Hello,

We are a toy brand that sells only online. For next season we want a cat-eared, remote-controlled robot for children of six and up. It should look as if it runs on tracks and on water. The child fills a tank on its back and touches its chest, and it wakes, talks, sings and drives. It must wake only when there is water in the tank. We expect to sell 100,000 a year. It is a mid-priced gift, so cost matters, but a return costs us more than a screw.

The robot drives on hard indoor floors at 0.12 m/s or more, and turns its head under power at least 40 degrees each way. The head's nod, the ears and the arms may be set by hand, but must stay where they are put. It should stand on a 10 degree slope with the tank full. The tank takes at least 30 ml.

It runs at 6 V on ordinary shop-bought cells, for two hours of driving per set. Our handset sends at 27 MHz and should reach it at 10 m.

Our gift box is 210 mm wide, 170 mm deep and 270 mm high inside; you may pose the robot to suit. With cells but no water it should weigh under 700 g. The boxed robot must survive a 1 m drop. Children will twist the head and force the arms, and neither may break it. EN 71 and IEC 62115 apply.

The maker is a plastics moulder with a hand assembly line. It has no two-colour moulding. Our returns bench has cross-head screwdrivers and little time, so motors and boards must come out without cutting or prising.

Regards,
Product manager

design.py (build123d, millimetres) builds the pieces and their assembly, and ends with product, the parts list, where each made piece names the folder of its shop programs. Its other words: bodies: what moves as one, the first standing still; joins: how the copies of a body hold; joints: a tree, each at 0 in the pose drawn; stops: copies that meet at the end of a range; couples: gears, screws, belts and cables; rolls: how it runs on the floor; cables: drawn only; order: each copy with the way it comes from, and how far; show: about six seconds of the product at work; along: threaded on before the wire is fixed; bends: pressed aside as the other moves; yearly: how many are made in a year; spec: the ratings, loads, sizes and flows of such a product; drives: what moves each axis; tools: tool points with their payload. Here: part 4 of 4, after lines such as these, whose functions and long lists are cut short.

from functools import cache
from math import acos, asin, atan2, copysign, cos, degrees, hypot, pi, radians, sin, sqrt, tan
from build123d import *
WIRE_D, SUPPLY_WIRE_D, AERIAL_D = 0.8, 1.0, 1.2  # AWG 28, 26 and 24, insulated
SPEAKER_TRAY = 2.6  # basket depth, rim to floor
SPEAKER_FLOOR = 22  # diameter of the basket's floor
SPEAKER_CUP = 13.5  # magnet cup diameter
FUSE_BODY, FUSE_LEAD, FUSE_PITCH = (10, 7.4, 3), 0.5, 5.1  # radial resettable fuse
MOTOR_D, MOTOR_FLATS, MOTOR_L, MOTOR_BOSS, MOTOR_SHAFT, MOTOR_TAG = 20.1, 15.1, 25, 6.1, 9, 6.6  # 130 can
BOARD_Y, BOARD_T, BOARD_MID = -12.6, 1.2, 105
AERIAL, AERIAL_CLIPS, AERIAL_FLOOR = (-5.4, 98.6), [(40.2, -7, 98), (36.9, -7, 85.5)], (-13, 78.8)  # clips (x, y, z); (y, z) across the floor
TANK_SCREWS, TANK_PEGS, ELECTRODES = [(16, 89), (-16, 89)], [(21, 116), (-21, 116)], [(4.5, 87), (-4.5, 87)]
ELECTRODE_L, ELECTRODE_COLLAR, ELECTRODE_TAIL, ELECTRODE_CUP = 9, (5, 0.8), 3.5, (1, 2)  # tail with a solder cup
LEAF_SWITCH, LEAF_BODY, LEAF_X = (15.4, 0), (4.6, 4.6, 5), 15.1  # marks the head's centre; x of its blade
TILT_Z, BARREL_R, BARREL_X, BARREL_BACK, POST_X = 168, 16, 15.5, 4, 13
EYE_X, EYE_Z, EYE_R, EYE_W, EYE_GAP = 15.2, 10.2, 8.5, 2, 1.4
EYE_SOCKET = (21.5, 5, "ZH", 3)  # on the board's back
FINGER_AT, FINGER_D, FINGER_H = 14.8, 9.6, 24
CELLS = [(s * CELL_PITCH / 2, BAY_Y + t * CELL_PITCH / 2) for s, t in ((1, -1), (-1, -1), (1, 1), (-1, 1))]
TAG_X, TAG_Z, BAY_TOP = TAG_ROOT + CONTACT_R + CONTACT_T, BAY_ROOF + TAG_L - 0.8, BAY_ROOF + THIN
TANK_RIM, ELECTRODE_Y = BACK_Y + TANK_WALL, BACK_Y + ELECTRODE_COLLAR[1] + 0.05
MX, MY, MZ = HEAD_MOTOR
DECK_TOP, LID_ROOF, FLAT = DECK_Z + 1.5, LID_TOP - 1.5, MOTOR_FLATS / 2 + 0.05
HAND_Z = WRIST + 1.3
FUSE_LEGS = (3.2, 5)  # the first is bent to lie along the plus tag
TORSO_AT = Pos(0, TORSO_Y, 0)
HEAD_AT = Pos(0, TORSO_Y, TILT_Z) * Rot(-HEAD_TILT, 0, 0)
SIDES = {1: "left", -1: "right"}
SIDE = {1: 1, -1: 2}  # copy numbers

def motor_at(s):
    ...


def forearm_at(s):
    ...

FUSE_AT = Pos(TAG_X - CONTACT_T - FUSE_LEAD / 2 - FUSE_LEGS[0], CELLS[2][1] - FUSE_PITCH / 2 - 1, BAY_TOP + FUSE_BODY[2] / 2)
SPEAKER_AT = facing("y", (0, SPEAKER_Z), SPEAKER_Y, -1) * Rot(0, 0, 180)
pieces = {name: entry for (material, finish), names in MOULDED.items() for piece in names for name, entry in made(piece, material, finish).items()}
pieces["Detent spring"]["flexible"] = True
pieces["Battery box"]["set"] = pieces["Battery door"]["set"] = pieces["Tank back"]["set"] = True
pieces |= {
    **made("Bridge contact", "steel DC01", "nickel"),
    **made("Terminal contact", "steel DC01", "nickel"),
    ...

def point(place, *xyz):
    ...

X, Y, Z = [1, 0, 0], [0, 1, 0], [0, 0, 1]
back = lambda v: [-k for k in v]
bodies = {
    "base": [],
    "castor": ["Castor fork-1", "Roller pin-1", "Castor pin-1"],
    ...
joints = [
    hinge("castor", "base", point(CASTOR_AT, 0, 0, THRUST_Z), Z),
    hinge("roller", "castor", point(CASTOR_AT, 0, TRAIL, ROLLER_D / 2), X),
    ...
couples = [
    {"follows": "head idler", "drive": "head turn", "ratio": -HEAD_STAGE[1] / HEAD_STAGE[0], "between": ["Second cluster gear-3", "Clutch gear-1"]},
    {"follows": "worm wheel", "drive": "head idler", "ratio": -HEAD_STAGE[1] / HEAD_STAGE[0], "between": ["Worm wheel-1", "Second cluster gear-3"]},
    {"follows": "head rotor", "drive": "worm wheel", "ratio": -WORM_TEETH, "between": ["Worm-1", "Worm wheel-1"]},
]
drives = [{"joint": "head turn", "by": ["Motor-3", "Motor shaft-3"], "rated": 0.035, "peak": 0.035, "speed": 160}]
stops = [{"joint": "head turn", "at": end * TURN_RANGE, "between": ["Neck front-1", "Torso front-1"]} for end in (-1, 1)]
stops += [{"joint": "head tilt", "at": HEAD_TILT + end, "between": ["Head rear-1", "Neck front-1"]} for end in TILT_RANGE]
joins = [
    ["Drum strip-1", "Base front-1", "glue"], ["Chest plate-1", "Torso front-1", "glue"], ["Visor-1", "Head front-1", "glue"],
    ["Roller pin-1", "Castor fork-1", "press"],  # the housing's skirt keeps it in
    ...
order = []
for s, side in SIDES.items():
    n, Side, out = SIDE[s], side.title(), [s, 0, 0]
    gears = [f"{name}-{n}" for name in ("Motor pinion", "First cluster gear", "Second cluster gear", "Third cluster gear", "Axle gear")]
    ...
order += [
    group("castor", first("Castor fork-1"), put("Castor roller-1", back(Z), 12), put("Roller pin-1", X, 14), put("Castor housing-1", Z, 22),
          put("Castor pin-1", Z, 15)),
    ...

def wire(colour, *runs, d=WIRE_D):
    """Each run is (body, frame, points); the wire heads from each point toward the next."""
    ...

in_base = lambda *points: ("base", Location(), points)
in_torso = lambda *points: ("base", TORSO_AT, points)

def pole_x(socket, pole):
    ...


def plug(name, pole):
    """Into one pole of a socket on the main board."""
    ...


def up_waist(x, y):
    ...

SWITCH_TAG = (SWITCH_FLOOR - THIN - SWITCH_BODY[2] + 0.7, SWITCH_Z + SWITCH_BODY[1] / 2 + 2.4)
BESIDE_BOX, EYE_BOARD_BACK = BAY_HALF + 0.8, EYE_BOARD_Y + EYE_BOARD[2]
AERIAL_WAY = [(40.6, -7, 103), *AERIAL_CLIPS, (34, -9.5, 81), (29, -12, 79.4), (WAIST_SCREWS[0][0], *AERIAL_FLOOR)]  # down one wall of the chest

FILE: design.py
cables = [
    wire("black", in_base((TAG_X, CELLS[0][1], TAG_Z), (5, -2.2, TAG_Z + 0.6)), up_waist(5.5, 0), plug("battery", 2), d=SUPPLY_WIRE_D),
    wire("red", ("base", FUSE_AT, [(FUSE_LEGS[1], -FUSE_PITCH / 2, 0)]),
         in_base((8, 8, 69.6), (15, 14, 69.8), (19.5, 17.5, 65), (18, 22.6, 61), (8, 23.2, 60), (3.5, *SWITCH_TAG)), d=SUPPLY_WIRE_D),
    wire("red", in_base((0, *SWITCH_TAG), (4, 23, 62), (17, 22.6, 63), (21, 17, 66), (18, 10.5, 70.2), (12, 8, 71)), up_waist(7.5, 4),
         plug("battery", 1), d=SUPPLY_WIRE_D),
    wire("white", in_torso((AERIAL[0], BOARD_Y + BOARD_T, AERIAL[1]), (-7, -8, 97), (-14, -8, 93.6), (-30, -8, 93.2), (-34.5, -8, 99), (-36.5, -7.5, 104.5),
                           *((-x, y, z) for x, y, z in AERIAL_WAY), *reversed(AERIAL_WAY)), d=AERIAL_D),
]

for pole, colour in ((1, "red"), (-1, "black")):
    n, x, tag_z = (3 - pole) // 2, pole * 0.5, MZ + pole * MOTOR_TAG  # n: its place in the plug
    for s, side in SIDES.items():
        _, y, z = point(motor_at(s), -s * pole * MOTOR_TAG, 0, 0)
        cables.append(wire(colour, in_base((s * BESIDE_BOX, y, z), (s * BESIDE_BOX, y, 58), (s * BESIDE_BOX, 5.5 + pole, 66.5),
                                           (s * 15.4, 5.5 + pole, 70.2)), up_waist(s * 13.2, 4 + pole), in_torso((s * 14, 3.5 + x, 87)),
                           plug(f"{side} motor", n)))
    eye_x, eye_z = pole_x(EYE_SOCKET, n), EYE_Z + EYE_SOCKET[1]
    cables += [
        wire(colour, ("base", SPEAKER_AT, [(pole * SPEAKER_CUP / 10, -(SPEAKER_FLOOR + SPEAKER_CUP) / 4, -SPEAKER_TRAY - 1.2)]),
             in_base((pole, -20, 49), (pole - 1.5, -15.5, 56), (pole - 3, -14.2, 65.5), (pole - 4, -11, 69.8), (pole - 5, -4, 70.4)),
             up_waist(pole - 7, 0.5), plug("speaker", n)),
        # The head drive's lead and the water lead lie in loops, so that each is plugged before its unit is seated
        wire("yellow", in_torso((MX + MOTOR_L + 2.6, MY, tag_z), (23, MY + 2.5, tag_z - 1), (24 + x, 12, 96.5 + x), (29, 12.6, 93.5 + x), (34 + x, 11, 97),
                                (33 + x, 7, 102), (28.5 + x, 2, 103.2)), plug("head drive", n)),
        wire("green", in_torso((LEAF_SWITCH[0] + 4.5, LEAF_SWITCH[1] + 1.2 * pole, DECK_TOP + 4), (24, 3 + x, 120.6), (26, 8 + x, 114), (26.5 + x, 11, 101),
                               (31, 11, 96.5 + x), (36 + x, 9, 100), (35 + x, 5, 104), (31.5 + x, 1, 103.4)), plug("head drive", n + 2)),
        wire("blue", in_torso((pole * ELECTRODES[0][0], ELECTRODE_Y - ELECTRODE_COLLAR[1] - ELECTRODE_TAIL, ELECTRODES[0][1]), (pole * 3.5 - 1, 10.5, 86.6 + x),
                              (-8, 9 + x, 84), (-18, 9 + x, 84), (-22.5, 9 + x, 88.5), (-18, 9 + x, 92.6), (0, 9 + x, 92.8), (18, 8 + x, 92), (27 + x, 4, 91.3)),
             plug("water", n)),
        wire(colour, ("head tilt", HEAD_AT, [(eye_x, EYE_BOARD_BACK + 1, eye_z), (eye_x, EYE_BOARD_BACK + 6.5, eye_z), (18 + x, -9.5, 20 + x),
                                             (10, -7, 24 + x), (2.5 + x, -5.5, 23)]),
             ("head turn", TORSO_AT, [(x, -1, TILT_Z + BARREL_R + 1.5), (x, -1, TILT_Z + BARREL_R - 4), (x, 0, 160), (x, 5, 143), (x, 6.6, 133), (x, 7.2, 128)]),
             in_torso((1 + x, 9.6, 125.5), (7, 12.4 - x, 123.4), (19, 12.5 - x, 120.5), (23, 13.4 - x, 112), (22.5, 9.5 - x, 102), (23.5, 6 - x, 95),
                      (28 + x, 2.5, 96)), plug("eyes", n)),
    ]

product = {
    "name": "Cat-eared remote control toy robot with water tank",
    "yearly": 100000,
    "pieces": pieces,
    "bodies": bodies,
    "joins": joins,
    "joints": joints,
    "stops": stops,
    "couples": couples,
    "drives": drives,
    "tools": [{"on": f"Hand-{SIDE[s]}", "at": point(forearm_at(s), 0, 0, HAND_Z + FINGER_H), "payload_kg": 0} for s in SIDES],  # rigid fingers
    "rolls": {"along": back(Y), "wheels": [["left wheel", "Tyre-1"], ["right wheel", "Tyre-2"], ["roller", "Castor roller-1"]]},
    "bends": [["Detent spring-1", "Left arm front-1"], ["Detent spring-1", "Left arm rear-1"], ["Detent spring-2", "Right arm front-1"],
              ["Detent spring-2", "Right arm rear-1"], ["Leaf switch blade-1", "Neck front-1"], ["Leaf switch blade-1", "Neck rear-1"]],
    # Rails: 6 V, 1 A from four AA cells through the resettable fuse on the plus tag and the slide switch (red wires) to J1, with Q3 against
    # reversed cells; 3.3 V, 25 mA from U2 for controller, receiver, voice chip and touch chip.
    # Wheel motors (0.25 A running, held to 0.43 A when stalled): bridges of U3 at J2 and J3, red and black wires through the waist.
    # Speaker: U4 through R20 at J4. Head motor (yellow, from U4) and centre switch (green): one plug at J5. Eye board: Q1 at J6, by a lead through
    # the neck that is plugged at both ends. Water electrodes: J7, blue. Touch spring and aerial are soldered on. The slide switch cuts everything.
    # Each wire ends in its socket, and each motor has 100 nF across its tags: plug housings and these capacitors are left out
    "cables": cables,
    "order": order,
    "show": [
        {"light": True, "seconds": 0.5},
        {"move": {"roll": 150, "head turn": 40}, "seconds": 1.5},
        {"move": {"head turn": -40, "left shoulder": 60, "left elbow": -25, "right elbow": 30}, "seconds": 1.5},
        {"move": {"head turn": 0, "head tilt": 20, "right shoulder": 60, "left ear": 18, "right ear": -20}, "seconds": 1.2},
        {"move": {"roll": 0, "head tilt": 0, "left shoulder": 0, "right shoulder": 0, "left elbow": 0, "right elbow": 0, "left ear": 0,
                  "right ear": 0}, "seconds": 1.5},
    ],
    "spec": {"size": [None, None, 225], "grams": 564, "volts": 6},  # 472 g, and four cells of 23 g
}
